Subject: Seven-axis collaborative arm for our kitting cells

We run small assembly and kitting cells at our customers' sites, and our own technicians repair them. We need a table-mounted collaborative robot arm with seven rotary axes, so that it can reach round fixtures and swing its elbow out of a worker's way. We expect to take 200 a year.

It must carry 3 kg at the tool face, gripper included. Reach is 600 mm from the shoulder's bending axis to the wrist's. Every axis turns at 180°/s. Bending joints need at least 100° each way from straight and turning joints 160°; the tool axis must turn endlessly. Repeatability should be ±0.05 mm. Workers teach it by leading it by hand, and it must notice a collision. If power fails, it holds its load.

The cells are dusty and get wiped down, so we need IP54, with no electric cable outside the arm. Some grippers also need a 6 mm vacuum hose, which should lie tidily along the arm. Straight up, the arm must stay under 1,150 mm, and it must weigh less than 25 kg.

Our tables have four M8 threads on a 158 mm circle, at 45° to the cable exit, and two 6 mm pins on the same circle, each 11° round from a thread. The foot has a space 200 mm across; the cable plug may reach 180 mm from the centre. The tool face is ISO 9409-1-50-4-M6. Grippers plug into two M8 four-pin sockets, with 24 V, 1 A in all. A separate control box supplies 48 V, and typical draw should stay within 250 W.

We pay for repairs, so a worn gear, brake or bearing must be replaceable without buying a whole joint. We aim to pay no more than €12,000 an arm, without the box.

---

**What the stretched arm asks of its joints**

The worst steady load comes with the arm level and 3 kg at the tool face. I set the tool face 135 mm beyond the wrist axis, so the payload puts 3 × 9.81 × 0.735 = 21.6 N m on the shoulder. The links beyond it weigh about 14 kg, centred about 0.33 m out, and add 45 N m. Axis 2 therefore needs about 67 N m.

At the elbow the payload gives 3 × 9.81 × 0.435 = 12.8 N m and about 7.7 kg of links, centred 0.21 m out, adds 16: about 29 N m. Axis 3 sees the same when the upper arm is level and the elbow bent square. At the wrist the payload's longest lever is about axis 5, with the hand bent square: √(135² + 45²) = 142 mm, or 4.2 N m. The 3.1 kg of links beyond axis 6 are centred less than 0.1 m out and add at most 3.

Repeatability of ±0.05 mm at 735 mm is 68 µrad at the shoulder. That rules out a gear with backlash.

**Single-sided links, two drives in each bulb**

Roll and pitch axes alternate. A fork round each pitch joint would be stiffer, but it needs a second bearing and traps the link between its cheeks. I use a bracket on one side only. It rises from a round foot, steps sideways and carries the next bulb-shaped housing. The bulb comes off from one side, and the whole moment goes through one crossed-roller bearing.

Each of three bulbs holds a pitch drive and the next roll drive; the seventh drive is in the base. Shoulder and elbow have no offset. At the wrist, the tool axis lies 45 mm beside the forearm axis.

The lengths are 300 mm from table to axis 2, twice 300 mm for the reach, and 135 mm for the hand: 1,035 mm.

**One joint, three sizes**

A geared servo with a solid shaft would be cheaper to buy, but it blocks the centre, where the cables must run. I choose hollow modules: a frameless motor, a 100:1 strain-wave reducer with its crossed-roller bearing, a brake, two encoder rings and a drive board, all round a cable tube.

- Axes 1 and 2, size 25: 1.2 N m × 100 × 0.7 = 84 N m, against 67.
- Axes 3 and 4, size 17: the gear limits it to 31 N m, against 29. At the shoulder it would fail.
- Axes 5 to 7, size 14: 10 N m. At the elbow it would fail.

Axis 1 lifts nothing, but its bearing takes as a tipping moment what axis 2 takes as torque, so it shares that module and its spares. The circular spline is the output, which makes the true ratio 101:1. At 180°/s, or 30 rpm, the motor turns at 3,030 rpm; it is rated for 3,200.

The brake sits on the motor shaft, where 1.3 N m × 101 = 131 N m holds the shoulder. A spring closes it and 48 V opens it, so the arm holds without power. Holding it open takes 2 W, or 14 W for all seven.

One encoder ring turns with the motor and one with the output. Their difference, with the motor current, shows the joint's torque, which hand guiding and collision detection need. This saves a separate torque sensor in each joint.

**A gear that can be changed on site**

The reducer is centred on a spigot and held by screws and a circlip. A shaft nut holds the brake's hub and the rear bearing. With these and the encoder hub's set screw undone, reducer, brake, shaft bearings and seals come off. Stator and rotor are bonded, because screws would take radial room, so a burnt motor also costs its housing and shaft.

**Holding a bracket from the side**

A pitch joint has room for axial screws from the back of the bracket. At a roll joint the bracket's hollow foot covers the flange, and no key reaches it. There the foot grips the flange's whole height, and eight M6 cone-point screws enter from the side under the rubber ring. Their seats lie 0.3 mm lower than the screws, which pulls the bracket down. The 67 N m moment loads the worst screw with about 4 × 67 / (8 × 0.094) = 360 N. I estimate 2.6 kN from each screw, still to be tested.

**Cables through the middle**

Motor amplifiers in the control box would send dozens of wires through the first joint, whose tube has a 14 mm bore. With a board on each drive, four leads run from board to board: the motor supply, its return, a CAN pair, and a pair for the logic and brake supplies. They pass even the smallest tube, 9 mm in bore: its bushes leave 7.5 mm, and four 2.2 mm leads fill 5.3.

They run through each bracket under a cover, where a plug parts them, so a bulb comes off without rethreading. Axis 7 turns endlessly, so a four-wire slip ring feeds the tool board. The vacuum hose lies in a channel under a strip on each cover; the shallowest is 6.5 mm deep.

**Castings, shells and 200 arms a year**

Base, brackets and bulb housings are sand cast in A356, cored and machined. Die-casting tools would not pay at 200 of each a year, and milling such hollow shapes from solid wastes most of the block. Sand casting asks for drafted faces, rounded corners and walls of 4 to 4.5 mm.

Two ribs stiffen each bracket's neck beneath its cover. Covers and strips are sintered in PA12, which saves six moulds. The caps are moulded in PC-ABS: technicians take them off often, and each draws in one direction without slides, its slanting screw holes being drilled afterwards. Three moulds are still the hardest tooling cost to justify here.

Housings, flanges, shafts and nuts are turned, and the three sizes share one set of shapes. Reducers, motors, brakes, bearings, encoder rings, slip ring and connectors are bought.

**Keeping dust out and grease in**

A stretched EPDM ring covers each seam and the cone screws. Its 0.85 mm lip leans on a milled face. Foam lies under caps, covers, lid and connector plate. O-rings, a shaft seal and the front bearing keep the gear's grease inside; the parts list must still call for that bearing with seals.

**Building it up and taking it down**

Each module is built and run in on the bench. Drive 1 goes into the base and two drives into each bulb. Then bracket and bulb follow in turn, three times, and the harness is plugged together. The tool end comes next, then calibration. Repair goes the same way backwards, from the nearest plug.

**Check against the brief**

- Payload 3 kg: not yet shown, even for steady load at the tool face. Axes 3 and 4 have only 2 N m spare, on link masses that I estimated. The links must be weighed, and lightened if they use that up. As it stands, a load centred more than 2 / (3 × 9.81) = 0.07 m beyond the tool face must be lighter.
- Reach 600 mm: met, 300 + 300 mm.
- 180°/s: within the motors' rated speed, but with only 5 % in hand, from which the voltage lost in the leads has yet to be taken.
- Joint travel: met, with ±115° at the shoulder, ±120° at elbow and wrist, ±180° at the roll joints, and endless at the tool. The controller sets these limits; there are no hard stops.
- Repeatability: to be tested. I estimate that the elbow bracket bends 4 mrad per 100 N m, about 0.5 mm at the tool under full load. That sag should repeat, but it must be calibrated.
- Hand guiding and collision detection: to be tested.
- Holding without power: met by brake rating, with 131 N m against 67 at the shoulder, 0.6 × 101 = 61 against 29 at axes 3 and 4, and 0.35 × 101 = 35 against 7 beyond.
- IP54: to be tested. The joint between tool collar and tool flange has no seal yet and needs an O-ring.
- No outside cable: met.
- 6 mm hose: partly missed. It lies in channels on the three brackets but runs loose across the bulbs and joints. There is no rotary union, so with a hose fitted axis 7 can't turn endlessly. Before I release the arm for vacuum grippers, it needs hose clips on the bulbs, with the slack tried over each joint's full travel, and a rotary union between the wrist bulb and the tool's sockets, where gripper cables can't wind round the hose. The model still lacks both the clips and the union. Union, hose and clips eat into the 2 N m that axes 3 and 4 have spare, and their weight must still be checked against it.
- Height: met, 1,035 mm.
- Mass under 25 kg: met on estimate. My budget is 18.6 kg, but the pieces add up to about 21 kg. Castings and reducers set that, and the bracket necks have no metal to spare.
- Table and foot: met. The plate is 180 mm across and the plug reaches 77 + 4 + 78 = 159 mm.
- Tool face and sockets: met, with four M6 on a 50 mm circle, a 63 mm spigot and two M8 four-pin sockets.
- 24 V, 1 A at the tool: to be tested. Its 24 W are half of what the logic supply's 1 A fuse lets through at 48 V, and the drive boards share the rest.
- 250 W typical: to be tested. Lifting the level arm at full speed takes 67 × 3.14 / 0.7 = 301 W at the shoulder alone. The mean over a kitting cycle has still to be worked out.
- Repair: met for gear, brake and bearings. The small bearing on the cable tube is shut in behind a bonded encoder ring, so it is changed together with the shaft nut. Board 1 is reached through the lid underneath, so the arm must come off the table for it.
- €12,000: not costed, and open until every part is priced. Shared module shapes, sand castings and sintered covers serve it.

design.py (build123d, millimetres) builds the pieces and their assembly, and ends with product, the parts list, where each made piece names the folder of its shop programs. Its other words: bodies: what moves as one, the first standing still; joins: how the copies of a body hold; joints: a tree, each at 0 in the pose drawn; couples: gears, screws, belts and cables; cables: drawn only; order: each copy with the way it comes from, and how far; show: about six seconds of the product at work; stands: false if it is held, hung or bolted down; mounted: what a wall, door or bench holds; carries: the load of its use; yearly: how many are made in a year; spec: the ratings, loads, sizes and flows of such a product; drives: what moves each axis; tools: tool points with their payload. Part 1 of 3:

FILE: design.py
import math
from collections import defaultdict, namedtuple
from functools import cache

from build123d import *


# ---------------------------------------------------------------- axes
SHOULDER_Z, UPPER_ARM, FOREARM, HAND = 300, 300, 300, 135  # floor to axis 2, 2 to 4, 4 to 6, 6 to the tool face
WRIST_OFFSET = 45  # axis 7 lies this far beside axis 5
RING_1, RING_3, RING_5, RING_7 = 150, 150, 133, 90  # roll rings, from the floor or the pitch axis before them
POSE = {1: 0, 2: -50.5, 3: 0, 4: -98.5, 5: 0, 6: -48, 7: 32}
LIMIT = {1: 180, 2: 115, 3: 180, 4: 120, 5: 180, 6: 120}  # the controller keeps these limits, there are no stops; axis 7 is endless
SPEED, RATIO, PAYLOAD, ARM_GRAMS = 180, 100, 3, 18600
OVER_PICK, PICK, OVER_PLACE, PLACE = (-58, -74, 0, -23, 0, -129, 45), (-58, -94, 0, -7, 0, -93, 45), (18, -82, 45, -26, -22, -132, -60), (18, -106, 45, -13, -44, -105, -60)
SHOW = ((OVER_PICK, 1.4), (PICK, 0.6), (OVER_PICK, 0.6), (OVER_PLACE, 1.1), (PLACE, 0.6), (OVER_PLACE, 0.6), ((0,) * 7, 1.4))

# ---------------------------------------------------------------- fits and fasteners
PITCH = {2: 0.4, 2.5: 0.45, 3: 0.5, 4: 0.7, 6: 1, 10: 0.75}
CLEAR = {2: 2.4, 2.5: 2.9, 3: 3.4, 4: 4.5, 8: 9}
HEAD_D = {2: 3.8, 2.5: 4.5, 3: 5.5, 4: 7}
PILOT_PLAY, GLUE_PLAY, SEAT_PLAY, BUSH_PLAY, PRESS, LEAD = 0.04, 0.05, 0.02, 0.25, 0.0035, 0.5  # on the diameter: pilots, bonded rings, sliding seats and the reducer's pilot, bushes in drawn tube, pressed tubes (as a share of it); lead-in chamfer
DOWEL_D, DOWEL_L, DOWEL_IN, DOWEL_SLIP = 3, 10, 6, 3.02  # a dowel is pressed into one piece and slides into a reamed hole of the other
SEAT_DOWEL_L, SEAT_DOWEL_IN = 8, 3.5  # a module's dowel stands in a blind hole of the casting's shelf, shut in by the reducer's brim
DOWEL_FLOAT = 0.5  # the tool collar takes the output's dowel in a radial slot, so far each way: the pilot centres it and the dowel only clocks it
SINK_D = 6.8  # for the head of a countersunk M3
EDGE_BREAK = 0.5  # on cut edges that a hand meets

# ---------------------------------------------------------------- seams, measured along each axis from the middle of its ring
BAND_W, BAND_T, BAND_STRETCH = 9, 2, 0.018
LIP_ROOT, LIP_T, LIP_SQUEEZE, APRON_T, APRON_GAP = -2.6, 0.85, 0.3, 0.85, 0.3  # behind its apron each ring has a lip in silicone grease, as thin as rubber fills, which leans 45 degrees and bends against the link before it with about 4 N
LARGE_RING, MIDDLE_RING, TOOL_RING = 124, 101, 87
SEAM, SKIRT_END, SKIRT_BEVEL, RING_FACE = BAND_W / 2, -4.1, 2.5, 5  # the bevel leaves room for the lip, which runs on a milled face so wide
OUTPUT_FACE, OUTPUT_T, OUTPUT_SKIRT = 6, 11, 2.5
FOOT_END, FOOT_COLLAR = OUTPUT_FACE - OUTPUT_T - OUTPUT_SKIRT, 8  # a bracket's foot grips the whole height of its output flange
# Cone-point screws under each roll ring meet seats that lie lower than they do, and so draw the bracket down on the output flange, with 2.6 kN each
CONES, CONE_M, CONE_L, CONE_TIP, CONE_Z, CONE_DRAW = 8, 6, 12, 1.5, 1.2, 0.3

# ---------------------------------------------------------------- inside a joint module
POST_H, POST_AF, POST_STUD, BOARD_T = 6, 4.5, 5, 1.6
HOUSING_WALL, SLEEVE_WALL, BOARD_ROOM, GEAR_PILOT, BRAKE_PILOT = 4, 2, 1, 1.5, 1  # the board passes the casting's pilot bore with so much room all round
AIR_GAP, CAM_PLAY, HUB_FLAT, CAM_FLAT_L, GROOVE_W, GROOVE_DEEP = 0.6, 0.1, 0.4, 10, 1.5, 0.78  # the grooves squeeze 1 mm O-rings by 22 %
SEAL_W, LAND_L, SPRING_H, SPRING_FREE = 4, 3.9, 1.6, 2.7  # the shaft seal's lip runs in the middle of its land; the wave spring's height, fitted and free
NUT_PITCH, NUT_THREAD_L, NUT_PILOT, RELIEF_W, RELIEF_DEEP, NUT_NOTCH = 0.5, 4, 2, 1, 0.4, 3
TUBE_WALL, TUBE_BEARING_W, TUBE_LIP, TUBE_FLAT, HUB_BOSS, HUB_WALL, HUB_M = 1.5, 4, 1, 0.2, 4.5, 3.5, 2.5
TRACK_T, TRACK_GAP = 1.6, 1.4  # a magnet ring lies so far from the board, 0.4 over its sensor
PAD_T, PAD_SQUEEZED = 1, 0.8  # the gap pad between the board's rim and the motor housing
LEAD_ANGLE, LEAD_HOLE, LEAD_NOTCH, BUSH_L, BUSH_WALL = 170, 6, 7.5, 7, 0.6  # the motor's leads pass the rear flange and the board's notch; bushes keep wires off metal edges
POST_ANGLES, BRAKE_ANGLES, REAR_ANGLES, DOWEL_ANGLE = (0, 120, 240), (45, 140, 310), (20, 110, 200, 290), 90
# where the leads plug in, and where the 100 uF capacitors stand, seen from the rear of each size of drive board: (radius, angle, turn from the radius); and on the tool board: (x, y)
SOCKETS = {25: {"motor": (33, 155, 90), "power in": (26, 93, 90), "signal in": (26, 28, 90), "power out": (26, 267, 90), "signal out": (26, 332, 90), "brake": (34, 216, 90), "heat": (35, 230, 90)},
           17: {"motor": (27, 155, 90), "power in": (25, 96, 0), "signal in": (25.5, 75, 0), "power out": (25, 267, 0), "signal out": (25.5, 287, 0), "brake": (28.7, 238, 90), "heat": (29, 252, 0)},
           14: {"motor": (22.5, 155, 90), "power in": (22.5, 92, 90), "signal in": (21.5, 22, 0), "power out": (22.5, 289, 90), "signal out": (23, 326, 90), "brake": (23.5, 219, 90), "heat": (24, 259, 90)}}
BULK_CAPS = {25: ((28, 60, 0), (28, 300, 0)), 17: ((25, 215, 0),), 14: ((21.2, 55, 90),)}
DAMPERS = {25: ((35, 17, 90),), 17: (), 14: ()}  # 10 uF electrolytics at the inlet end of the enable rail
RAIL_PEAK = 25  # amperes on the motor rail
POWER_SOCKET_H, POWER_PLUG_H, SMALL_SOCKET_H, SMALL_PLUG_H = 8.5, 16, 3.6, 7.3  # over the board
BUS_BEND, THIN_BEND = 6.6, 3.4  # bend radii of the wires
TOOL_SOCKETS = {"in": (15, 0), "socket": ((-15, 0), (15, 0)), "button": ((4, 13.5), (-4, 13.5))}
Circlip = namedtuple("Circlip", "t groove slot lug back hole wide gap room")  # to DIN 471


class Drive:
    """One size of joint module. z runs toward the output, from the face that seats in the casting."""

    def __init__(self, **sizes):
        self.__dict__.update(sizes)
        self.journal, self.bearing_d, self.bearing_w = self.bearing
        self.housing_d, self.shelf = self.stator_d + 2 * HOUSING_WALL, 2 * self.m  # the pilot, and the casting's shelf round it
        self.board_d, self.sleeve_bore = self.housing_d - 2 * BOARD_ROOM, self.stator_d + 1.4
        self.spigot_top = self.flange_t + GEAR_PILOT
        self.race_top = self.flange_t + self.brim + self.race
        self.spline_top = self.race_top + 1 + self.spline_h
        self.face = self.spline_top + OUTPUT_T
        self.seat = OUTPUT_FACE - self.face  # from the middle of the ring
        self.front = self.spigot_top - 1 - self.bearing_w  # inner face of the housing's front wall
        self.stack_top = self.front - 1 - self.coil
        self.rear = self.stack_top - self.stack - self.coil - 1
        self.rear_bearing = self.rear + SPRING_H - self.bearing_w  # its face toward the wave spring
        self.back = self.rear - self.rear_t
        self.brake_end = self.back - self.brake_h
        self.board_z = self.brake_end - POST_H
        self.motor_track, self.output_track = self.board_z + TRACK_GAP, self.board_z - BOARD_T - TRACK_GAP  # faces of the two magnet rings
        self.tube_bearing_z = self.motor_track + TRACK_T
        self.nut_floor = self.tube_bearing_z + TUBE_BEARING_W
        self.nut_face = self.nut_floor + NUT_THREAD_L + NUT_PILOT
        self.tube_end = self.output_track - TRACK_T - 1.4 - HUB_BOSS
        self.tube_bore = self.tube_d - 2 * TUBE_WALL
        self.nose_d, self.flat = self.journal - 1, self.journal / 2 - HUB_FLAT
        self.cam_floor, self.land = self.spline_top - 2.2 - self.circlip.slot, self.spline_top + 0.3  # the circlip lies on the first, the seal's land begins at the second
        self.nose, self.tail = self.land + LAND_L, self.nut_floor + 0.5  # ends of the input shaft
        self.brim_ring = self.race_d + 2  # bore of the O-ring under the flexspline
        self.bolt_angles = [(k + 0.5) * 360 / self.bolts for k in range(self.bolts)]
        self.tie_angles = self.bolt_angles[1::4 if self.bolts % 3 else 3]  # these screws keep the module together, the others mount it
        self.mount_angles = [a for a in self.bolt_angles if a not in self.tie_angles]
        self.spline_angles = [k * 360 / self.ties for k in range(self.ties)]
        self.cone_angles = [k * 360 / CONES + 180 / self.ties for k in range(CONES)]
        self.link_angles = [(k + 0.5) * 360 / self.links for k in range(self.links)]


# Hat-type strain wave units of the high-torque series, sizes 25, 17 and 14, with their motors and brakes
# gear: the reducer's rating; rated: the lesser of that and 70 % of the motor's torque through it; spring_t, preload: the wave spring's strip and its force, over the gear's greatest thrust
D25 = Drive(size=25, gear=87, rated=84, peak=157, od=110, pcd=102, bolts=12, m=4, flange_t=6, brim=3.5, race=21, race_d=88, teeth_d=63.5, spline_d=85, spline_h=10, spline_pcd=77, holes=16, ties=16, links=12,
            out_d=94, link_pcd=56, link_m=4, stator_d=75, stack=15, coil=5, gap_d=54, rotor_bore=40, bearing=(25, 37, 7), code=6805, spring_t=0.8, preload=180, circlip=Circlip(1.2, 23.9, 1.3, 4.4, 3, 2, 4, 4.2, 34.2),
            thread=22, bore=19, tube_d=17, tube_bearing=6703, seal_d=32, o_ring=66, rear_t=8, brake_d=62, brake_h=14, post_r=27, track=(19.5, 34.5), screws=(30, 40, 25, 18),
            torque=1.2, amps=(8, 15), lead_d=1.8, grams=(170, 560, 330, 170, 130, 160, 105, 95, 170, 35))
D17 = Drive(size=17, gear=31, rated=31, peak=70, od=80, pcd=74, bolts=12, m=3, flange_t=5, brim=3, race=17.5, race_d=62, teeth_d=43, spline_d=60, spline_h=6.5, spline_pcd=54, holes=16, ties=8, links=8,
            out_d=68, link_pcd=37, link_m=4, stator_d=60, stack=10, coil=4.5, gap_d=43, rotor_bore=33, bearing=(20, 32, 7), code=6804, spring_t=0.6, preload=120, circlip=Circlip(1.2, 19, 1.3, 4, 2.6, 2, 4, 3.6, 28.4),
            thread=19, bore=16, tube_d=15, tube_bearing=6702, seal_d=27, o_ring=46, rear_t=8, brake_d=50, brake_h=11, post_r=22, track=(19.5, 34.5), screws=(25, 30, 20, 16),
            torque=0.5, amps=(5, 10), lead_d=1.5, grams=(70, 245, 150, 60, 50, 68, 62, 54, 95, 18))
D14 = Drive(size=14, gear=10, rated=10, peak=36, od=70, pcd=64, bolts=8, m=3, flange_t=5, brim=3, race=12.5, race_d=52, teeth_d=35.5, spline_d=50, spline_h=6, spline_pcd=44, holes=8, ties=8, links=8,
            out_d=58, link_pcd=30, link_m=3, stator_d=50, stack=8, coil=4, gap_d=35, rotor_bore=26, bearing=(17, 26, 5), code=6803, spring_t=0.4, preload=70, circlip=Circlip(1, 16.2, 1.1, 3.8, 2.3, 1.7, 3.4, 3.3, 25),
            thread=16, bore=13, tube_d=12, tube_bearing=6701, seal_d=22, o_ring=37, rear_t=7, brake_d=47, brake_h=11, post_r=20.5, track=(15.5, 30), screws=(20, 25, 20, 16),
            torque=0.25, amps=(3.4, 7.5), lead_d=1.3, grams=(50, 170, 90, 40, 32, 40, 43, 33, 80, 14))
DRIVES = {1: D25, 2: D25, 3: D17, 4: D17, 5: D14, 6: D14, 7: D14}

# ---------------------------------------------------------------- base
PLATE_D, PLATE_T, PLATE_FALL, PAD_H, PAD_GAP = 180, 16, 1, 1.5, 70
COLUMN_D, COLUMN_TOP, COLUMN_BLEND, BASE_WALL, CAST_FILLET = 135, 124, 5, 4.5, 4
ANCHOR_PCD, ANCHOR_SPOT, ANCHOR_Z, BASE_DOWEL = 158, 18, 14, 6  # the spot faces take M8 washers to ISO 7089
LID_D, LID_T, LID_Z, LID_PCD, FOOT_BORE = 130, 2, 6, 120, 108
BOSS_X, BOSS_W, BOSS_TOP, BOSS_R, PORT_Z, PORT_D = 77, 56, 72, 12, 44, 22
PORT_W, PORT_H, PORT_R, PORT_T = 46, 52, 9, 4
LID_GASKET, PORT_GASKET, EARTH_R, EARTH_ANGLE = (FOOT_BORE, 114), (PORT_D, 26), 48, 35
PORT_SCREWS, PLUG_SCREWS = ((19, 0), (-19, 0), (0, 22), (0, -22)), ((0, 15), (0, -15))
PLUG_W, PLUG_FLANGE, PLUG_L, HOOD_W, HOOD_L = 22, (28, 37, 2.5), 22, 26, 62

# ---------------------------------------------------------------- brackets: origin in the middle of the foot's ring, plate toward -y
# rows: (z, back, front, half width) of the ovals that flare from the foot; nose: (y of its centre, lean); scoop: (z on the axis, slope, radius)
# cover: (lower edge, corner radius); strip: (from, to, width, y of its seat, y of the hose channel); pockets: (lower end, upper end, width); screws: (x, z); rib: (width, height, upper end)
Bracket = namedtuple("Bracket", "name foot head ring length ring_y rows nose scoop cover strip pockets cover_screws strip_screws rib")
SHOULDER = Bracket("Shoulder", D25, D25, LARGE_RING, SHOULDER_Z - RING_1, 66,
                   ((12, 64, 65, 62.5), (24, 72, 71, 66), (38, 89, 78, 77), (55, 105, 82, 98), (75, 113, 82, 116), (105, 117, 82, 122), (145, 117, 82, 122), (184, 113, 82, 122), (216, 100, 82, 122)),
                   (4, 0.48), (53, 14, 34), (49, 24), (75, 175, 33, 107, 99), (57, 195, 44), ((33, 180), (41, 69)), ((12.5, 170), (12.5, 80)), (10, 18, 155))
ELBOW = Bracket("Elbow", D17, D17, MIDDLE_RING, UPPER_ARM - RING_3, 69,
                ((12, 53, 55, 51), (24, 62, 61, 55), (38, 78, 67, 66), (55, 97, 71, 83), (75, 108, 71, 93), (105, 113, 71, 96), (140, 112, 71, 96), (176, 106, 71, 96), (205, 96, 71, 96)),
                (6, 0.34), (40, 20, 26), (48, 20), (72, 163, 30, 103, 96.5), (56, 186, 40), ((26.5, 174), (26.5, 68)), ((11, 157), (11, 77)), (10, 16, 155))
WRIST = Bracket("Wrist", D14, D14, MIDDLE_RING, FOREARM - RING_5, 75,
                ((12, 54, 53, 51), (24, 66, 59, 55), (38, 84, 66, 64), (55, 104, 70, 80), (77, 116, 70, 91), (112, 120, 70, 94), (155, 120, 70, 94), (193, 115, 70, 94), (222, 106, 70, 94)),
                (2, 0.46), (43, 18, 26), (52, 20), (78, 178, 31, 111, 103), (61, 198, 40), ((28.5, 175), (28.5, 70)), ((11.5, 172), (11.5, 83)), (8, 14, 163))
BRACKETS = (SHOULDER, ELBOW, WRIST)
RIM_PROUD, RIM_W, RIM_BLEND, HEAD_PAD, COVER_GAP, COVER_WALL, STRIP_GAP = 1, 5, 2, 2, 0.35, 2.5, 0.3
BRACKET_WALL, FOOT_FLOOR, PLATE_BACK, WINDOW, HEAD_HOLE = 4, 11, 16, (20, 22), 20
RIB_STEP, RIB_RISER, RIB_TOE, RIB_HEEL = 8, 2, 4, 7  # a step of each rib, which reaches so far below and above the cover's lower screw, takes that screw
GASKET_T, GASKET_SQUEEZED, COVER_GRIP, COVER_BOSS, CHANNEL_W = 1, 0.7, 11, 10, 15
LANE, MOUNT_H, TIE_ABOVE, TIE_SPAN = 5.2, 3, 62, 10  # the bus lies so far over the plate, and is tied down so far above the cover's lower edge
SPLICE_ABOVE, SPLICE, SPLICE_L, SPLICE_EAR = 29, (17, 6), (14, 8), (12.5, 7, 2.2)  # the bus's plug and socket under the cover: their section and lengths, and the screw of the socket
SPLICE_GRIP = 0.015  # on each side of the plug's nose
SAND_DRAFT, SEAT_RELIEF = 0.02, 8  # slope of drafted faces; room for the cutter round a ring's seat
MARK_Z, MARK_D = 8, 3  # zero mark above each roll ring

# ---------------------------------------------------------------- bulbs: origin where their two axes cross, pitch ring toward -y, neck toward +z
# rows: (inner y, inner z, outer y, outer z, half width) of the ovals that fan from the pitch ring to the neck
# seam of the cap: (y at 90 under the pitch axis, y and z of its corner, corner radius); screws: (mouth of the recess, way in, pillar length), mirrored in x; clock: how far the pitch module is turned to free its sockets
# waist: (radius, z) of three points on the hollow curve under the roll ring
Bulb = namedtuple("Bulb", "name pitch roll pitch_ring roll_ring ring_y ring_z rows seam screws clock waist", defaults=(-90, ()))
SHOULDER_BULB = Bulb("Shoulder", D25, D17, LARGE_RING, MIDDLE_RING, SHOULDER.ring_y, RING_3,
                     ((-60, 67, -8, -69, 70), (-58, 75, 39, -59, 73), (-57, 86, 66, -23, 71), (-55, 98, 74, 29, 65), (-53, 113, 64, 78, 59), (-52, 129, 53, 116, 54)),
                     (-8, 9, 85, 20), (((30, 63, 34), (0, -1, 2), 50), ((55, 37, -17), (0, -1, 0), 30)))
ELBOW_BULB = Bulb("Elbow", D17, D14, MIDDLE_RING, MIDDLE_RING, ELBOW.ring_y, RING_5,
                  ((-61, 54, -2, -66, 57), (-57, 60, 60, -54, 62), (-53, 70, 94, -14, 64), (-52, 83, 93, 38, 61), (-52, 97, 78, 81, 56), (-51, 113, 61, 109, 52)),
                  (0, 34, 80, 20), (((32, 83, 16), (-1, -7, 15), 65), ((39, 47, -38), (-1, -10, 1), 30)))
WRIST_BULB = Bulb("Wrist", D14, D14, MIDDLE_RING, TOOL_RING, WRIST.ring_y + WRIST_OFFSET, RING_7,
                  ((-96, 52, -72, -73, 59), (-76, 54, -22, -83, 66), (-61, 58, 23, -76, 67), (-52, 64, 55, -53, 63), (-47, 70, 66, -17, 58), (-45, 77, 58, 32, 52)),
                  (-36, 7, 40, 20), (((39, 47, -6), (-1, -4, 10), 40), ((45, -9, -64), (-1, -4, 2), 30)), 90, ((43.4, 80), (47, 68), (62, 58.5)))
BULBS = (SHOULDER_BULB, ELBOW_BULB, WRIST_BULB)
BULB_WALL, CAP_WALL, SHELF_PAD, LUG_D, LUG_H, LUG_SPOT, ROLL_CLOCK = 4, 2.5, 1.6, 13, 9, 9, -90
MOUTH_STOCK, MOUTH_DEEP = 0.5, 6  # the mouths are milled true, which takes the sharp edge off each ring face
CAP_GAP, CAP_TILT, SCOOP_W, SCOOP_DEEP, PILLAR_AF, PILLAR_STUD = 0.65, 8, 6.2, 9, 5, 6  # a cap draws from its mould, and comes off, so many degrees below +y
# four tongues of the cap enter milled seats in the housing's wall: their bearing edge lies so far under the skin
TONGUE_ANGLES, TONGUE_IN, TONGUE_W, TONGUE_T, TONGUE_L, TONGUE_SEAT, TONGUE_PLAY = (0, 180, 240, 300), 3.5, 4, 1.4, 3, 8, 0.2
CAP_PULL = Vector(0, 1, 0).rotate(Axis.X, -CAP_TILT)

# ---------------------------------------------------------------- tool end, from the middle of ring 7; the face is ISO 9409-1-50-4-M6
TOOL_D, COLLAR_TOP, COLLAR_PILOT, TOOL_FACE = 86, 11, 2, HAND - RING_7
SPIGOT_D, SPIGOT_H, RECESS_D, RECESS_H, ISO_PCD, ISO_M, ISO_PIN = 63, 6.5, 31.5, 6, 50, 6, 6
FLUTES, FLUTE_R, FLUTE_DEEP, TOOL_PCD, TOOL_SCREW_Z = 10, 25, 2.2, 68, 31
FITTING_Z, FITTING_SEAT, FITTING_SPOT, FITTING_M, FITTING_L, SOCKET_PLACES, BUTTON_PLACES = 26.5, 38.5, 14, 10, 12, (-126, -54), (54, 126)
TOOL_ROOM, TOOL_ROOM_TOP, DOME_D, DOME_TOP, TOOL_BOARD_D, TOOL_HOLE = 54, 32, 41, 36, 51, 12
TOOL_POST_R, TOOL_POST_H, TOOL_POST_ANGLES, TOOL_DOWEL = 21.5, 8, (90, 210, 330), 90  # the posts stand clear of the fittings' solder ends
SLIP_D, SLIP_L, SLIP_FLANGE, SLIP_PCD, SLIP_STUB, SPIDER_T, SPIDER_ARM, SPIDER_POST = 12.5, 16, 23, 18, (5, 6), 2, 7, 15

UP = (Align.CENTER, Align.CENTER, Align.MIN)
DOWN = (Align.CENTER, Align.CENTER, Align.MAX)
Z_UP, Z_DOWN = Vector(0, 0, 1), Vector(0, 0, -1)

# ================================================================ helpers
Bore = namedtuple("Bore", "at along d depth tap tap_depth kind mouth", defaults=(0, 0, "drill", SINK_D))  # kind: drill, flat, ream, or sink, whose cone is mouth wide


def polar(r, angle, z=0):
    return Vector(r * math.cos(math.radians(angle)), r * math.sin(math.radians(angle)), z)


def tapped(at, along, m, length, through=False):
    return Bore(Vector(at), Vector(along), round(m - PITCH[m], 2), length + 4 * PITCH[m] if through else length + 2 * PITCH[m], m, length)


def moved(place, bores):
    return [b._replace(at=(place * Pos(b.at)).position, along=Plane(place * Plane((0, 0, 0), z_dir=b.along).location).z_dir) for b in bores]


def cutters(bores):
    """What the drills, taps, reamers and countersinks of these holes take away."""
    out = []
    for b in bores:
        r, tip = b.d / 2, 0 if b.kind == "flat" else 0.3 * b.d
        if b.tap:
            side = [(b.tap / 2, -1), (b.tap / 2, b.tap_depth), (r, b.tap_depth)]
        elif b.kind == "sink":
            side = [(b.mouth / 2, -1), (b.mouth / 2, 0), (r, b.mouth / 2 - r)]
        else:
            side = [(r, -1)]
        outline = Wire.make_polygon([(x, 0, z) for x, z in ((0, -1), *side, (r, b.depth), (0, b.depth + tip))])
        out.append(Plane(b.at, z_dir=b.along).location * Solid.revolve(Face(outline), 360, Axis.Z))
    return out


def rod(d, start, end):
    start, end = Vector(start), Vector(end)
    return Solid.make_cylinder(d / 2, (end - start).length, Plane(start, z_dir=end - start))


def half_section(points):
    """A face to revolve about z, through (diameter, z) corners."""
    return Face(Wire.make_polygon([(d / 2, 0, z) for d, z in points]))


def chamfered(corners):
    """(diameter, z, chamfer) corners as plain points."""
    out = []
    for k, (d, z, *edge) in enumerate(corners):
        for other in (corners[k - 1], corners[(k + 1) % len(corners)]) if edge else ():
            way = Vector((other[0] - d) / 2, other[1] - z).normalized() * edge[0]
            out.append((round(d + 2 * way.X, 3), round(z + way.Y, 3)))
        out += [] if edge else [(d, z)]
    return out


def ring_section(bore, outside, low, high, edge=0):
    corner = (edge,) if edge else ()
    return half_section(chamfered([(bore, low, *corner), (outside, low, *corner), (outside, high, *corner), (bore, high, *corner)]))


def smooth(rows, count=24):
    """Rows at close steps on the natural spline through the given ones."""
    last, bends = len(rows) - 1, [[0.0] * len(rows[0]) for _ in rows]
    for _ in range(30):
        for k in range(1, last):
            bends[k] = [(6 * (a - 2 * b + c) - p - q) / 4 for a, b, c, p, q in zip(*rows[k - 1:k + 2], bends[k - 1], bends[k + 1])]
    spots = [(k := min(int(s := i * last / (count - 1)), last - 1), s - k) for i in range(count)]
    return [[a * (1 - t) + b * t + (p * ((1 - t) ** 3 - 1 + t) + q * (t ** 3 - t)) / 6 for a, b, p, q in zip(rows[k], rows[k + 1], bends[k], bends[k + 1])] for k, t in spots]


def half_oval(start, end, half_width, steps=12):
    """Half an ellipse from start to end, which bulges so far in x."""
    middle, side, step = (start + end) / 2, Vector(half_width, 0, 0), math.pi / steps
    points = [middle + (start - middle) * math.cos(k * step) + side * math.sin(k * step) for k in range(steps + 1)]
    return Edge.make_spline(points, [side * step, side * -step], parameters=list(range(steps + 1)), scale=False)


def lofted(ovals):
    """A smooth solid through ovals (start, end, half width), the same on both sides of x = 0."""
    sides = [[half_oval(start, end, side * wide) for start, end, wide in ovals] for side in (1, -1)]
    skins = [Shell.make_loft([Wire([edge]) for edge in edges]).face() for edges in sides]
    ends = [Face(Wire([sides[0][k], sides[1][k]])) for k in (0, -1)]
    return Solid(Shell(skins + ends)).fix()


def across(y):
    """A sketch plane with x and z as its axes, which looks toward -y."""
    return Plane.XZ.offset(-y)


def mirrored(points):
    return [(side * x, *rest) for x, *rest in points for side in (1, -1)]


# ================================================================ joint modules: made pieces
def housing_profile(d):
    """The spigot centres the reducer on the front bearing's seat, against whose lip the wave spring holds the shaft. The sleeve runs back to the board, whose heat it leads into the casting."""
    spigot, pilot, sleeve, rear_d, end = d.race_d - SEAT_PLAY, d.housing_d - PILOT_PLAY, d.sleeve_bore + 2 * SLEEVE_WALL, d.stator_d + 1, d.board_z + PAD_SQUEEZED
    seat = d.bearing_d + SEAT_PLAY
    return chamfered([(d.bearing_d - 3, d.spigot_top), (spigot, d.spigot_top, 0.3), (spigot, d.flange_t), (d.od, d.flange_t, LEAD), (d.od, 0, LEAD), (pilot, 0), (pilot, -d.shelf), (sleeve, -d.shelf - 2),
                      (sleeve, end, 0.2), (d.sleeve_bore, end, 0.2), (d.sleeve_bore, d.back - 2), (rear_d, d.back - 1), (rear_d, d.rear), (d.stator_d + GLUE_PLAY, d.rear), (d.stator_d + GLUE_PLAY, d.stack_top),
                      (d.stator_d - 1.6, d.stack_top), (d.stator_d - 1.6, d.front), (seat, d.front, LEAD), (seat, d.spigot_top - 1), (d.bearing_d - 3, d.spigot_top - 1)])


def rear_screws(d):
    """Radius and height of the countersunk heads that hold the rear flange."""
    return d.sleeve_bore / 2 + SLEEVE_WALL, (d.rear + d.back) / 2


def housing_holes(d):
    r, z = rear_screws(d)
    return ([Bore(polar(d.pcd / 2, a, d.flange_t), Z_DOWN, CLEAR[d.m], d.flange_t + 0.5) for a in d.mount_angles] + [tapped(polar(d.pcd / 2, a, d.flange_t), Z_DOWN, d.m, d.flange_t, True) for a in d.tie_angles]
            + [Bore(polar(d.pcd / 2, DOWEL_ANGLE, d.flange_t), Z_DOWN, DOWEL_SLIP, d.flange_t + 1, kind="ream")] + [Bore(polar(r, a, z), polar(-1, a), CLEAR[3], SLEEVE_WALL + 1, kind="sink") for a in REAR_ANGLES])


@cache
def make_motor_housing(d):
    with BuildPart() as housing:
        revolve(half_section(housing_profile(d)), Axis.Z)
        revolve(ring_section(d.brim_ring + 1 - GROOVE_W, d.brim_ring + 1 + GROOVE_W, d.flange_t - GROOVE_DEEP, d.flange_t), Axis.Z, mode=Mode.SUBTRACT)
        add(cutters(housing_holes(d)), mode=Mode.SUBTRACT)
    return housing.part


def rear_profile(d):
    """The bearing slides in its seat against the wave spring; the rim centres the brake, and with it the board."""
    outside, seat, lip, brake = d.stator_d + 1 - PILOT_PLAY, d.bearing_d + SEAT_PLAY, d.bearing_d - 5, d.brake_d + PILOT_PLAY
    top, floor, rim = d.rear_bearing + d.bearing_w, d.rear_bearing - SPRING_H, d.back - BRAKE_PILOT
    return chamfered([(seat, top, LEAD), (seat + 5, top, 0.3), (seat + 5, d.rear), (outside, d.rear, 0.2), (outside, rim, 0.3), (brake, rim, 0.3), (brake, d.back), (lip, d.back), (lip, floor), (seat, floor)])


def lead_radius(d):
    return (d.stator_d + d.gap_d) / 4


def rear_holes(d):
    return ([tapped(polar(d.post_r, a, d.back), Z_UP, 2.5, d.rear_t, True) for a in BRAKE_ANGLES] + [Bore(polar(lead_radius(d), LEAD_ANGLE, d.back - BRAKE_PILOT), Z_UP, LEAD_HOLE, d.rear_t + BRAKE_PILOT + 0.5, kind="flat")]
            + [tapped(polar((d.stator_d + 1) / 2, a, rear_screws(d)[1]), polar(-1, a), 3, 6.5) for a in REAR_ANGLES])


@cache
def make_rear_flange(d):
    with BuildPart() as flange:
        revolve(half_section(rear_profile(d)), Axis.Z)
        add(cutters(rear_holes(d)), mode=Mode.SUBTRACT)
    return flange.part


def shaft_profile(d, stock=0):
    """With stock: as turned, before the k5 journals, the hub seats and the seal's hardened land are ground."""
    journal, hub, land = (size + 2 * stock for size in (d.journal + 0.01, d.journal - SEAT_PLAY, d.nose_d))
    shoulder, seat, rear, root = d.journal + 2.5, d.rotor_bore - GLUE_PLAY, d.rear_bearing + d.bearing_w, d.tail + NUT_THREAD_L
    rotor_top, rotor_end = d.stack_top + 2, d.stack_top - d.stack - 2
    return chamfered([(d.bore, d.nose, 0.3), (land, d.nose, 0.4 + stock), (land, d.land), (hub, d.spline_top - 0.5), (hub, d.spigot_top), (journal, d.spigot_top - 1),
                      (journal, d.front), (shoulder, d.front), (shoulder, d.front - 1), (d.rotor_bore + 2, d.front - 1), (d.rotor_bore + 2, rotor_top), (seat, rotor_top), (seat, rotor_end, LEAD),
                      (shoulder, rotor_end), (shoulder, rear), (journal, rear), (journal, d.rear_bearing), (hub, d.rear_bearing - 1), (hub, root, 0.2 + stock),
                      (d.thread, root), (d.thread, d.tail, 0.4), (d.bore, d.tail, 0.3)])


def shaft_grooves(d):
    """The circlip's groove and the thread's relief: (diameter, lower side, width)."""
    return (d.circlip.groove, d.cam_floor, d.circlip.slot), (d.thread - 2 * RELIEF_DEEP, d.tail + NUT_THREAD_L - RELIEF_W, RELIEF_W)


def shaft_flats(d):
    """Where the flats for the wave generator and for the brake's hub begin and end."""
    return (d.cam_floor - CAM_FLAT_L, d.land), (d.tail + NUT_THREAD_L, d.rear_bearing - 1.5)


def flat_block(x, low, high, wide):
    return Solid.make_box(1, wide, high - low, Plane((x, -wide / 2, low)))


@cache
def make_input_shaft(d):
    with BuildPart() as shaft:
        revolve(half_section(shaft_profile(d)), Axis.Z)
        for floor, low, wide in shaft_grooves(d):
            revolve(ring_section(floor, d.journal + 1, low, low + wide), Axis.Z, mode=Mode.SUBTRACT)
        add([flat_block(d.flat, *span, d.journal) for span in shaft_flats(d)], mode=Mode.SUBTRACT)
    return shaft.part


def nut_rim(d):
    return d.track[1] + 3


def nut_profile(d, thread=0):
    """Set with medium thread locker, it clamps the brake's hub and the rear bearing's inner ring, and carries the cable tube's bearing and the motor's magnet ring. With thread: the bore before that is cut."""
    bore, pocket, ring, body = thread or d.thread, d.tube_d + 6, d.track[1] + GLUE_PLAY, d.journal + 5
    end, back, step = d.motor_track + TRACK_T / 2, d.brake_end - 1, d.nut_face - NUT_PILOT
    return chamfered([(d.journal, d.nut_face, 0.3), (body, d.nut_face, 0.3), (body, back), (nut_rim(d), back, 0.3), (nut_rim(d), end, 0.2), (ring, end, 0.2), (ring, d.tube_bearing_z), (pocket, d.tube_bearing_z, 0.3),
                      (pocket, d.nut_floor), (bore, d.nut_floor), (bore, step), (d.journal, step)])


def nut_notches(d):
    """For a hook spanner."""
    return [polar(nut_rim(d) / 2 + NUT_NOTCH / 4, a) for a in range(0, 360, 90)]


@cache
def make_shaft_nut(d):
    with BuildPart() as nut:
        revolve(half_section(nut_profile(d)), Axis.Z)
        with Locations((0, 0, d.board_z)), Locations(*nut_notches(d)):
            Cylinder(NUT_NOTCH / 2, POST_H, align=UP, mode=Mode.SUBTRACT)
    return nut.part


def hub_profile(d):
    """Its nose reaches through the board and stops on the tube's bearing, which sets the output's magnet ring over its sensor."""
    nose, seat, flange, boss, under = d.tube_d + 1.6, d.track[0] - GLUE_PLAY, d.track[1] - 2, d.tube_d + 2 * HUB_WALL, d.output_track - TRACK_T
    return chamfered([(d.tube_d, d.tube_bearing_z, 0.2), (nose, d.tube_bearing_z, 0.2), (nose, d.output_track), (seat, d.output_track, 0.2), (seat, under), (flange, under, 0.2), (flange, d.tube_end + HUB_BOSS, 0.2),
                      (boss, d.tube_end + HUB_BOSS), (boss, d.tube_end, 0.3), (d.tube_d, d.tube_end, 0.2)])


def hub_screw(d):
    return tapped((d.tube_d / 2 + HUB_WALL, 0, d.tube_end + HUB_BOSS / 2), (-1, 0, 0), HUB_M, HUB_WALL + 0.3, True)


@cache
def make_encoder_hub(d):
    with BuildPart() as hub:
        revolve(half_section(hub_profile(d)), Axis.Z)
        add(cutters([hub_screw(d)]), mode=Mode.SUBTRACT)
    return hub.part


def output_profile(d):
    low, socket = d.spline_top, d.spline_top + GROOVE_DEEP + SEAL_W
    return chamfered([(d.tube_bore, d.face, 0.3), (d.out_d - PILOT_PLAY, d.face, LEAD), (d.out_d - PILOT_PLAY, low - OUTPUT_SKIRT, LEAD), (d.spline_d + PILOT_PLAY, low - OUTPUT_SKIRT, LEAD), (d.spline_d + PILOT_PLAY, low),
                      (d.o_ring + 2.2, low), (d.o_ring + 2.2, low + GROOVE_DEEP), (d.seal_d, low + GROOVE_DEEP, 0.3), (d.seal_d, socket), (d.tube_d, socket, 0.3),
                      (d.tube_d, d.face - TUBE_LIP), (d.tube_bore, d.face - TUBE_LIP)])


def output_holes(d):
    """One flange serves both kinds of joint: a pitch joint takes its threads, a roll joint its cone seats."""
    return ([Bore(polar(d.spline_pcd / 2, a, d.face), Z_DOWN, CLEAR[d.m], OUTPUT_T + 0.3) for a in d.spline_angles]
            + [Bore(polar(d.spline_pcd / 2, a, d.face), Z_DOWN, HEAD_D[d.m] + 0.5, d.m + 0.5, kind="flat") for a in d.spline_angles]
            + [tapped(polar(d.link_pcd / 2, a, d.face), Z_DOWN, d.link_m, 7.2) for a in d.link_angles]
            + [Bore(polar(d.link_pcd / 2, 0, d.face), Z_DOWN, DOWEL_D, DOWEL_IN + 0.8, kind="ream")]
            + [Bore(polar(d.out_d / 2, a, d.face - OUTPUT_FACE + CONE_Z - CONE_DRAW), polar(-1, a), 2, CONE_M / 2, kind="sink", mouth=CONE_M) for a in d.cone_angles])


@cache
def make_output_flange(d):
    with BuildPart() as flange:
        revolve(half_section(output_profile(d)), Axis.Z)
        add(cutters(output_holes(d)), mode=Mode.SUBTRACT)
    return flange.part


def tube_profile(d):
    """Its head is pressed into the output flange, and its g6 tail slides into a ball bearing in the shaft nut."""
    head, tail, top, neck = round(d.tube_d * (1 + PRESS), 2), d.tube_d - 0.01, d.face - TUBE_LIP, d.spline_top + GROOVE_DEEP + SEAL_W
    return chamfered([(d.tube_bore, top), (head, top, 0.3), (head, neck), (tail, neck - 1), (tail, d.tube_end, LEAD), (d.tube_bore, d.tube_end)])


@cache
def make_cable_tube(d):
    with BuildPart() as tube:
        revolve(half_section(tube_profile(d)), Axis.Z)
        add(flat_block(d.tube_d / 2 - TUBE_FLAT, d.tube_end, d.tube_end + HUB_BOSS, d.tube_d), mode=Mode.SUBTRACT)  # for the encoder hub's set screw
    return tube.part


def board_hole(d):
    return d.tube_d + 3


def lead_notch(d):
    """The middle of the board's notch, seen from the rear."""
    return polar(d.board_d / 2, -LEAD_ANGLE)


@cache
def make_drive_board(d):
    with BuildPart() as board:
        with BuildSketch():
            Circle(d.board_d / 2)
            Circle(board_hole(d) / 2, mode=Mode.SUBTRACT)
            with Locations(lead_notch(d)):
                Circle(LEAD_NOTCH, mode=Mode.SUBTRACT)
            with PolarLocations(d.post_r, len(POST_ANGLES)):
                Circle(2.7 / 2, mode=Mode.SUBTRACT)
        extrude(amount=BOARD_T)
    return board.part


@cache
def make_gap_pad(d):
    with BuildPart() as pad:
        with BuildSketch():
            Circle(d.board_d / 2)
            Circle(d.sleeve_bore / 2 - 0.3, mode=Mode.SUBTRACT)
            with Locations(polar(d.board_d / 2, LEAD_ANGLE)):
                Circle(LEAD_NOTCH, mode=Mode.SUBTRACT)
        extrude(amount=PAD_T)
    return pad.part


def band_bore(ring):
    return round((ring - 2 * BAND_T) * (1 - BAND_STRETCH), 1)


def band_lip(ring):
    """Its corners, from the inner side of its root round its tip."""
    root, reach, thick = ring - 2 * APRON_T - 0.6, 2 * (SEAM + LIP_SQUEEZE + LIP_ROOT), LIP_T * math.sqrt(2)
    return [(root - 2 * thick, LIP_ROOT), (root - reach - thick, thick / 2 - SEAM - LIP_SQUEEZE), (root - reach, -SEAM - LIP_SQUEEZE), (root, LIP_ROOT)]


@cache
def make_band(ring):
    with BuildPart() as band:
        apron = [(ring - 2 * APRON_T, LIP_ROOT), (ring - 2 * APRON_T, APRON_GAP - SEAM), (ring, APRON_GAP - SEAM)]
        revolve(half_section(chamfered([(band_bore(ring), LIP_ROOT + SKIRT_BEVEL / 2), *band_lip(ring), *apron, (ring, SEAM, 0.4), (band_bore(ring), SEAM)])), Axis.Z)
    return band.part


# ================================================================ joint modules: bought pieces
def bolt_circle(d):
    return [rod(CLEAR[d.m], polar(d.pcd / 2, a), polar(d.pcd / 2, a, d.face)) for a in d.bolt_angles]


@cache
def make_flexspline(d):
    brim, web, top, inside = d.flange_t + d.brim, d.spigot_top + 0.6, d.spline_top - 0.3, d.teeth_d - 1.2
    with BuildPart() as hat:
        revolve(half_section(chamfered([(d.od, d.flange_t), (d.od, brim), (d.race_d, brim), (d.race_d - 2, web + 0.6), (inside + 1, web + 0.6), (inside + 1, d.race_top), (d.teeth_d + 0.4, d.race_top + 1),
                                        (d.teeth_d + 0.4, top), (inside, top), (inside, web), (d.race_d, web), (d.race_d, d.flange_t, 0.3)])), Axis.Z)
        add(bolt_circle(d), mode=Mode.SUBTRACT)
    return hat.part


@cache
def make_roller_outer_ring(d):
    low, high = d.flange_t + d.brim, d.race_top
    middle = (low + high) / 2
    with BuildPart() as ring:
        revolve(half_section(chamfered([(d.race_d + 0.2, low), (d.od, low), (d.od, high, LEAD), (d.race_d + 0.2, high), (d.race_d + 0.2, middle + 2.6), (d.race_d + 5.4, middle), (d.race_d + 0.2, middle - 2.6)])), Axis.Z)
        add(bolt_circle(d), mode=Mode.SUBTRACT)
    return ring.part


def spline_threads(d):
    return [tapped(polar(d.spline_pcd / 2, a, d.race_top + 1), Z_DOWN, d.m, 2.5 * d.m) for a in (k * 360 / d.holes for k in range(d.holes))]


@cache
def make_roller_inner_ring(d):
    low, high = d.flange_t + d.brim + 0.5, d.race_top + 1
    middle = (d.flange_t + d.brim + d.race_top) / 2
    with BuildPart() as ring:  # with its row of crossed rollers
        revolve(half_section([(d.teeth_d + 2.5, low), (d.race_d, low), (d.race_d, middle - 2.55), (d.race_d + 5.1, middle), (d.race_d, middle + 2.55), (d.race_d, high), (d.teeth_d + 2.5, high)]), Axis.Z)
        add(cutters(spline_threads(d)), mode=Mode.SUBTRACT)
    return ring.part


@cache
def make_circular_spline(d):
    with BuildPart() as ring:
        revolve(ring_section(d.teeth_d + 0.6, d.spline_d, d.race_top + 1, d.spline_top, 0.2), Axis.Z)
        with Locations((0, 0, d.spline_top)), PolarLocations(d.spline_pcd / 2, d.holes):
            Hole(CLEAR[d.m] / 2, d.spline_h)
    return ring.part


@cache
def make_wave_generator(d):
    low, top, outside, hub, boss = d.race_top + 1, d.spline_top - 0.5, d.teeth_d - 1.2 - CAM_PLAY, d.journal + 5, d.journal + 2.5
    with BuildPart() as cam:
        revolve(half_section([(d.journal, d.spigot_top - 1), (boss, d.spigot_top - 1), (boss, d.spigot_top + 1), (hub, d.spigot_top + 1), (hub, low), (outside, low), (outside, top), (outside - 2, top), (outside - 2, top - 1),
                              (outside - 7, top - 1), (outside - 7, top), (d.circlip.room, top), (d.circlip.room, d.cam_floor), (d.journal, d.cam_floor)]), Axis.Z)
        add(flat_block(d.flat + SEAT_PLAY, d.cam_floor - CAM_FLAT_L + 0.5, d.cam_floor, d.journal / 2))
    return cam.part


def slot_fill(d):
    return [rod(3.6, polar(lead_radius(d) - 0.3, a, d.stack_top - d.stack), polar(lead_radius(d) - 0.3, a, d.stack_top)) for a in range(0, 360, 20)]


@cache
def make_stator_stack(d):
    with BuildPart() as stack:
        revolve(ring_section(d.gap_d, d.stator_d, d.stack_top - d.stack, d.stack_top), Axis.Z)
        with Locations((0, 0, d.stack_top)), PolarLocations(d.gap_d / 2, 18):
            Box(2.4, 1.2, d.stack, align=DOWN, mode=Mode.SUBTRACT)
        add(slot_fill(d), mode=Mode.SUBTRACT)
    return stack.part


@cache
def make_stator_windings(d):
    low = d.stack_top - d.stack
    with BuildPart() as windings:
        for z in (d.stack_top, low - d.coil):
            revolve(ring_section(d.gap_d + 2.6, d.stator_d - 3.6, z, z + d.coil, 0.8), Axis.Z)
        add(slot_fill(d))
        with Locations((0, 0, d.stack_top + d.coil), (0, 0, low - d.coil)), PolarLocations(lead_radius(d), 18, start_angle=10):
            Box(d.stator_d / 5, 0.9, 1.5 * d.coil, mode=Mode.SUBTRACT)
    return windings.part


@cache
def make_rotor(d):
    outside = d.gap_d - 2 * AIR_GAP
    with BuildPart() as rotor:
        revolve(ring_section(d.rotor_bore, outside, d.stack_top - d.stack - 2, d.stack_top + 2), Axis.Z)
        with Locations((0, 0, d.stack_top + 2)), PolarLocations(outside / 2, 20):
            Box(4, 0.5, d.stack + 4, align=DOWN, mode=Mode.SUBTRACT)
    return rotor.part


@cache
def make_bearing_ring(bore, outside, wide, outer):
    split, ball = bore + 0.32 * (outside - bore), 0.3 * (outside - bore)
    with BuildPart() as ring:
        revolve(ring_section(*((split + 0.5, outside) if outer else (bore, split)), 0, wide, 0.3 * outer), Axis.Z)
        with Locations((0, 0, wide / 2)):
            Torus((bore + outside) / 4, ball / 2 - 0.03 * outer, mode=Mode.ADD if outer else Mode.SUBTRACT)
    return ring.part


def tube_bearing(d):
    return d.tube_d, d.tube_d + 6, TUBE_BEARING_W


def wave(radius, thick):
    rise = (SPRING_H - thick) / 2
    return Edge.make_spline([polar(radius, a, rise + rise * math.cos(math.radians(3 * a))) for a in range(0, 360, 10)], periodic=True)


def spring_size(d):
    return d.bearing_d - 4.6, d.bearing_d - 0.4


@cache
def make_wave_spring(d):
    with BuildPart() as spring:
        extrude(Face.make_surface_from_curves(*(wave(size / 2, d.spring_t) for size in spring_size(d))), amount=d.spring_t, dir=(0, 0, 1))
    return spring.part


@cache
def make_circlip(c):
    inner, lug_x = c.groove / 2, (c.gap + c.wide) / 2
    with BuildPart() as ring:
        with BuildSketch() as flat:
            with Locations((0, 0.2 * c.back)):
                Circle(inner + 0.8 * c.back)
            with Locations((-lug_x, -0.6 * inner), (lug_x, -0.6 * inner)):
                Rectangle(c.wide, inner + c.lug, align=(Align.CENTER, Align.MAX))
            Circle(inner + c.lug, mode=Mode.INTERSECT)
            Circle(inner, mode=Mode.SUBTRACT)
            Rectangle(c.gap, inner + 2 * c.lug, align=(Align.CENTER, Align.MAX), mode=Mode.SUBTRACT)
            fillet(flat.vertices(), 0.15 * c.back)
            lug_y = -math.sqrt((inner + c.lug - c.hole) ** 2 - lug_x ** 2)
            with Locations((-lug_x, lug_y), (lug_x, lug_y)):
                Circle(c.hole / 2, mode=Mode.SUBTRACT)
        extrude(amount=c.t)
    return ring.part


def brake_threads(d):
    return [tapped(polar(d.post_r, a, d.brake_end), Z_UP, 2.5, POST_STUD + 1) for a in POST_ANGLES]


@cache
def make_brake_body(d):
    room, bore = 2 * d.post_r - 6, d.journal + 6
    with BuildPart() as body:  # counter plate, armature, springs and coil
        revolve(half_section(chamfered([(bore, d.back), (d.brake_d, d.back, 0.3), (d.brake_d, d.brake_end, LEAD), (bore, d.brake_end), (bore, d.back - 3.7), (room, d.back - 3.7), (room, d.back - 1.3), (bore, d.back - 1.3)])), Axis.Z)
        add([rod(CLEAR[2.5], polar(d.post_r, a, d.brake_end), polar(d.post_r, a, d.back)) for a in BRAKE_ANGLES] + cutters(brake_threads(d)), mode=Mode.SUBTRACT)
        with Locations(Rot(0, 0, LEAD_ANGLE) * Pos(lead_radius(d) - LEAD_HOLE / 2, 0, d.back)):
            Box(d.brake_d, LEAD_HOLE + 3, d.brake_h, align=(Align.MIN, Align.CENTER, Align.MAX), mode=Mode.SUBTRACT)
    return body.part


@cache
def make_brake_disc(d):
    disc, hub, boss = 2 * d.post_r - 7, d.journal + 4, d.journal + 2.5
    with BuildPart() as rotor:
        revolve(half_section([(d.journal, d.rear_bearing), (boss, d.rear_bearing), (boss, d.back - 0.5), (hub, d.back - 0.5), (hub, d.back - 1.5), (disc, d.back - 1.5), (disc, d.back - 3.5), (hub, d.back - 3.5),
                              (hub, d.nut_face), (d.journal, d.nut_face)]), Axis.Z)
        add(flat_block(d.flat + SEAT_PLAY, d.nut_face, d.rear_bearing - 2, d.journal / 2))
    return rotor.part


@cache
def make_magnet_ring(bore, outside):  # a master and a nonius track, of 32 and 31 pole pairs, on a steel carrier
    with BuildPart() as ring:
        revolve(ring_section(bore, outside, 0, TRACK_T), Axis.Z)
    return ring.part


@cache
def make_shaft_seal(d):
    outside, wide = d.seal_d + 0.2, SEAL_W
    with BuildPart() as seal:
        revolve(half_section([(outside, 0), (outside, wide), (d.nose_d + 1.6, wide), (d.nose_d - 0.3, wide / 2 - 0.4), (d.nose_d - 0.3, wide / 2 - 0.9), (d.nose_d + 1.4, wide / 2 - 0.9), (d.nose_d + 2.8, wide - 0.9), (outside - 1.6, wide - 0.9), (outside - 1.6, 0)]), Axis.Z)
    return seal.part


@cache
def make_o_ring(bore):
    with BuildPart() as ring:
        Torus((bore + 1) / 2, 0.5)
    return ring.part

@cache
def make_cable_bush(d):
    outside = d.tube_bore - BUSH_PLAY
    with BuildPart() as bush:
        revolve(half_section(chamfered([(outside - 2 * BUSH_WALL, -BUSH_L), (outside, -BUSH_L, 0.3), (outside, 0), (d.tube_d - 0.4, 0), (d.tube_d - 0.4, 1), (outside - 2 * BUSH_WALL, 1, 0.6)])), Axis.Z)
    return bush.part


@cache
def make_lead_sleeve():
    with BuildPart() as sleeve:
        revolve(ring_section(LEAD_HOLE - 2 * BUSH_WALL, LEAD_HOLE + 0.3, 0, BUSH_L), Axis.Z)
    return sleeve.part


# ================================================================ standard parts
@cache
def make_screw(standard, m, length):
    head, tip = HEAD_D[m], m - 1.4 * PITCH[m]
    crown = {"ISO4762": [(m, 0), (head, 0), (head, 0.9 * m), (head - 0.2 * m, m), (0, m)], "ISO7380": [(m, 0), (5.7, 0), (5.7, 0.3), (4.6, 1.1), (2.6, 1.65), (0, 1.65)], "ISO10642": [(m, -1.86), (6.72, 0), (0, 0)]}[standard]
    with BuildPart() as screw:
        revolve(half_section([(0, -length), (tip, -length), (m, 0.7 * PITCH[m] - length), *crown]), Axis.Z)
        with BuildSketch(Plane.XY.offset(crown[-1][1])):
            RegularPolygon(0.4 * m if standard == "ISO4762" else 1, 6, major_radius=False)
        extrude(amount=-0.5 * m, mode=Mode.SUBTRACT)
    return screw.part


@cache
def make_dowel(length):
    with BuildPart() as dowel:
        Cylinder((DOWEL_D + 0.01) / 2, length, align=UP)  # m6
        chamfer(dowel.edges().filter_by(GeomType.CIRCLE), 0.3)
    return dowel.part


@cache
def make_set_screw(m, length, tip):  # a flat point to ISO 4026, or a cone point to ISO 4027
    with BuildPart() as screw:
        revolve(half_section([(0, -length), (tip, -length), (m, (m - tip) / 2 - length), (m, 0), (0, 0)]), Axis.Z)
        with BuildSketch():
            RegularPolygon(m / 4, 6, major_radius=False)
        extrude(amount=-m / 2, mode=Mode.SUBTRACT)
    return screw.part


def post_thread(length):
    return min(length - 1.5, 6)


@cache
def make_post(length):
    with BuildPart() as post:
        with BuildSketch():
            RegularPolygon(POST_AF / 2, 6, major_radius=False)
        extrude(amount=length)
        Cylinder(2.5 / 2, POST_STUD, align=DOWN)
        with Locations((0, 0, length)):
            Hole(2.5 / 2, post_thread(length))
    return post.part


@cache
def make_ring_terminal():
    with BuildPart() as terminal:
        with BuildSketch():
            Circle(4)
            Rectangle(8, 2.8, align=(Align.MIN, Align.CENTER))
            Circle(4.3 / 2, mode=Mode.SUBTRACT)
        extrude(amount=0.75)
        add(rod(4.3, (7, 0, 2.2), (17, 0, 2.2)))
    return terminal.part


@cache
def make_tie_mount():
    with BuildPart() as mount:
        Box(8, 19, MOUNT_H, align=UP)
        with Locations((0, -TIE_SPAN / 2)):
            Box(8, 3, 1.2, align=UP, mode=Mode.SUBTRACT)
        add(cutters([Bore(Vector(0, TIE_SPAN / 2, MOUNT_H), Z_DOWN, CLEAR[3], LANE, kind="sink")]), mode=Mode.SUBTRACT)
    return mount.part


@cache
def make_cable_tie():
    top = 2 * LANE - MOUNT_H
    with BuildPart() as tie:
        with BuildSketch(Plane.XZ), Locations((0, (top + 1.2) / 2)):
            RectangleRounded(10, top + 0.8, 1.2)
            Rectangle(8, top - 1.2, mode=Mode.SUBTRACT)
        extrude(amount=1.25, both=True)
        with Locations((5, 0, LANE / 2 + 1)):
            Box(4, 4.5, 4.5, align=(Align.MIN, Align.CENTER, Align.CENTER))
    return tie.part


def splice_nose(grow=0):
    """The plug's nose, keyed by one bevelled corner, from the socket's mouth inward."""
    x, z = (size / 2 - 1 + grow for size in SPLICE)
    outline = Wire.make_polygon([(u, SPLICE_L[0], LANE + v) for u, v in ((-x, -z), (x, -z), (x, z - 1.5), (x - 1.5, z), (-x, z))])
    return Solid.extrude(Face(outline), (0, -7, 0))


@cache
def make_bus_socket():
    x, y, thick = SPLICE_EAR
    with BuildPart() as socket:
        with BuildSketch(Plane.XZ), Locations((0, LANE)):
            RectangleRounded(*SPLICE, 1)
        extrude(amount=-SPLICE_L[0])
        with BuildSketch(), Locations((x / 2 - 1, y)):
            SlotCenterToCenter(x + 2, 8)
        extrude(amount=thick)
        add([splice_nose(), rod(CLEAR[3], (x, y, 0), (x, y, thick))], mode=Mode.SUBTRACT)
    return socket.part


@cache
def make_bus_plug():
    with BuildPart() as plug:
        with BuildSketch(Plane.XZ.offset(-SPLICE_L[0])), Locations((0, LANE)):
            RectangleRounded(*SPLICE, 1)
        extrude(amount=-SPLICE_L[1])
        add(splice_nose(SPLICE_GRIP))
    return plug.part


@cache
def make_insert():
    with BuildPart() as insert:
        revolve(ring_section(3, 4, -4, 0), Axis.Z)
    return insert.part


# ================================================================ base
def mounting_holes(d):
    return [tapped(polar(d.pcd / 2, a), Z_DOWN, d.m, d.shelf, True) for a in d.mount_angles] + [Bore(polar(d.pcd / 2, DOWEL_ANGLE), Z_DOWN, DOWEL_D, SEAT_DOWEL_IN + 0.8, kind="ream")]


def seat_cut(d):
    """The pilot bore and the face that a module is bolted to."""
    return Solid.revolve(half_section([(0, -d.shelf - 3), (d.housing_d, -d.shelf - 3), (d.housing_d, -LEAD), (d.housing_d + 2 * LEAD, 0), (d.od + 2, 0), (d.od + 2, 3), (0, 3)]), 360, Axis.Z)


BASE_SEAT = Pos(0, 0, RING_1 + D25.seat)
PORT = Plane((BOSS_X, 0, PORT_Z), (0, 1, 0), (1, 0, 0)).location
ANCHOR_ANGLES = (45, 135, 225, 315)


def base_holes():
    return (moved(BASE_SEAT, mounting_holes(D25)) + [Bore(polar(ANCHOR_PCD / 2, a), Z_UP, CLEAR[8], PLATE_T + 3) for a in ANCHOR_ANGLES]
            + [Bore(polar(ANCHOR_PCD / 2, a, PLATE_T + 4), Z_DOWN, ANCHOR_SPOT, PLATE_T + 4 - ANCHOR_Z, kind="flat") for a in ANCHOR_ANGLES]
            + [Bore(polar(ANCHOR_PCD / 2, a + 11), Z_UP, BASE_DOWEL, 8, kind="ream") for a in ANCHOR_ANGLES[::2]]
            + [tapped(polar(LID_PCD / 2, a, LID_Z), Z_UP, 3, 5) for a in ANCHOR_ANGLES] + moved(PORT, [tapped((x, y, 0), Z_DOWN, 3, 7) for x, y in PORT_SCREWS]))


def anchor_mouths():
    """Both mouths of each anchor hole are broken, and each dowel hole has its lead-in."""
    sole = [b for b in base_holes() if b.at.Z == 0]
    tops = [b._replace(at=b.at + Z_UP * ANCHOR_Z, along=Z_DOWN) for b in sole if b.kind == "drill"]
    return [b._replace(depth=2 * EDGE_BREAK, kind="sink", mouth=b.d + 2 * EDGE_BREAK) for b in sole + tops]


def earth_hole():
    return tapped(polar(EARTH_R, EARTH_ANGLE, RING_1 + D25.seat - D25.shelf), Z_UP, 4, D25.shelf, True)


@cache
def base_skin():
    with BuildPart() as skin:
        with BuildSketch(Plane.XZ) as outline:
            Polygon((0, 0), (PLATE_D / 2, 0), (PLATE_D / 2, PLATE_T - PLATE_FALL), (COLUMN_D / 2, PLATE_T), (COLUMN_D / 2, COLUMN_TOP), (LARGE_RING / 2, RING_1 - SEAM), (0, RING_1 - SEAM), align=None)
            fillet([v for v in outline.vertices() if abs(v.Y - PLATE_T) < 0.01], COLUMN_BLEND)
            fillet([v for v in outline.vertices() if abs(v.Y - PLATE_T + PLATE_FALL) < 0.01 and v.X > PLATE_D / 2 - 0.01], 2)
        revolve(axis=Axis.Z)
        with BuildPart() as boss:
            with BuildSketch(Plane.YZ.offset(BOSS_X)) as outline:
                Polygon((-BOSS_W / 2, PLATE_T / 2), (BOSS_W / 2, PLATE_T / 2), (BOSS_W / 2, BOSS_TOP), (-BOSS_W / 2, BOSS_TOP), align=None)
                fillet([v for v in outline.vertices() if v.Y > PLATE_T], BOSS_R)
            extrude(amount=-BOSS_W / 2, taper=-1.5)
            fillet([e for e in boss.faces().sort_by(Axis.X)[-1].edges() if e.center().Z > PLATE_T], 2)
        fillet(skin.edges(Select.NEW), 2)
    return skin.part


@cache
def base_room():
    inside, neck, shelf, seat = COLUMN_D - 2 * BASE_WALL, LARGE_RING - 2 * RING_FACE, D25.housing_d - 4, RING_1 + D25.seat
    with BuildPart() as room:
        with BuildSketch(Plane.XZ) as outline:
            corners = [(0, -1), (FOOT_BORE, -1), (FOOT_BORE, PLATE_T - 1), (inside, PLATE_T + 6), (inside, seat - D25.shelf), (shelf, seat - D25.shelf), (shelf, seat + SHELF_PAD), (inside, seat + SHELF_PAD),
                       (inside, COLUMN_TOP - 1), (neck, RING_1 - SEAM - 1), (neck, RING_1), (0, RING_1)]
            Polygon(*[(d / 2, z) for d, z in corners], align=None)
            fillet([v for v in outline.vertices() if v.X > inside / 2 - 0.01], CAST_FILLET)
        revolve(axis=Axis.Z)
    return room.part


@cache
def make_base():
    with BuildPart() as base:
        add(base_skin())
        add([base_room(), BASE_SEAT * seat_cut(D25), rod(LID_D + 1, (0, 0, 0), (0, 0, LID_Z)), rod(PORT_D, (FOOT_BORE / 2, 0, PORT_Z), (BOSS_X, 0, PORT_Z))], mode=Mode.SUBTRACT)
        with PolarLocations(0, 2, angular_range=180):  # relief between the four pads
            Box(2 * PLATE_D, PAD_GAP, PAD_H, align=UP, mode=Mode.SUBTRACT)
        pads, relief = (base.edges().filter_by_position(Axis.Z, z - 0.01, z + 0.01) for z in (0, PAD_H))
        chamfer(pads + relief.filter_by(GeomType.CIRCLE).group_by(SortBy.RADIUS)[-1], EDGE_BREAK)  # round the pads, and along the rim between them
        add([rod(LID_GASKET[1] + 0.4, (0, 0, 0), (0, 0, LID_Z + GASKET_SQUEEZED)), PORT * rod(PORT_GASKET[1] + 0.4, (0, 0, -GASKET_SQUEEZED), (0, 0, 0))], mode=Mode.SUBTRACT)
        add(cutters([*base_holes(), earth_hole()]), mode=Mode.SUBTRACT)
        add(cutters(anchor_mouths()), mode=Mode.SUBTRACT)
    return base.part


@cache
def make_ring_gasket(bore, outside):
    with BuildPart() as gasket:
        with BuildSketch():
            Circle(outside / 2)
            Circle(bore / 2, mode=Mode.SUBTRACT)
        extrude(amount=GASKET_T)
    return gasket.part


@cache
def make_base_lid():
    with BuildPart() as lid:
        with BuildSketch():
            Circle(LID_D / 2)
            with PolarLocations(LID_PCD / 2, 4, ANCHOR_ANGLES[0]):
                Circle(CLEAR[3] / 2, mode=Mode.SUBTRACT)
        extrude(amount=LID_T)
    return lid.part
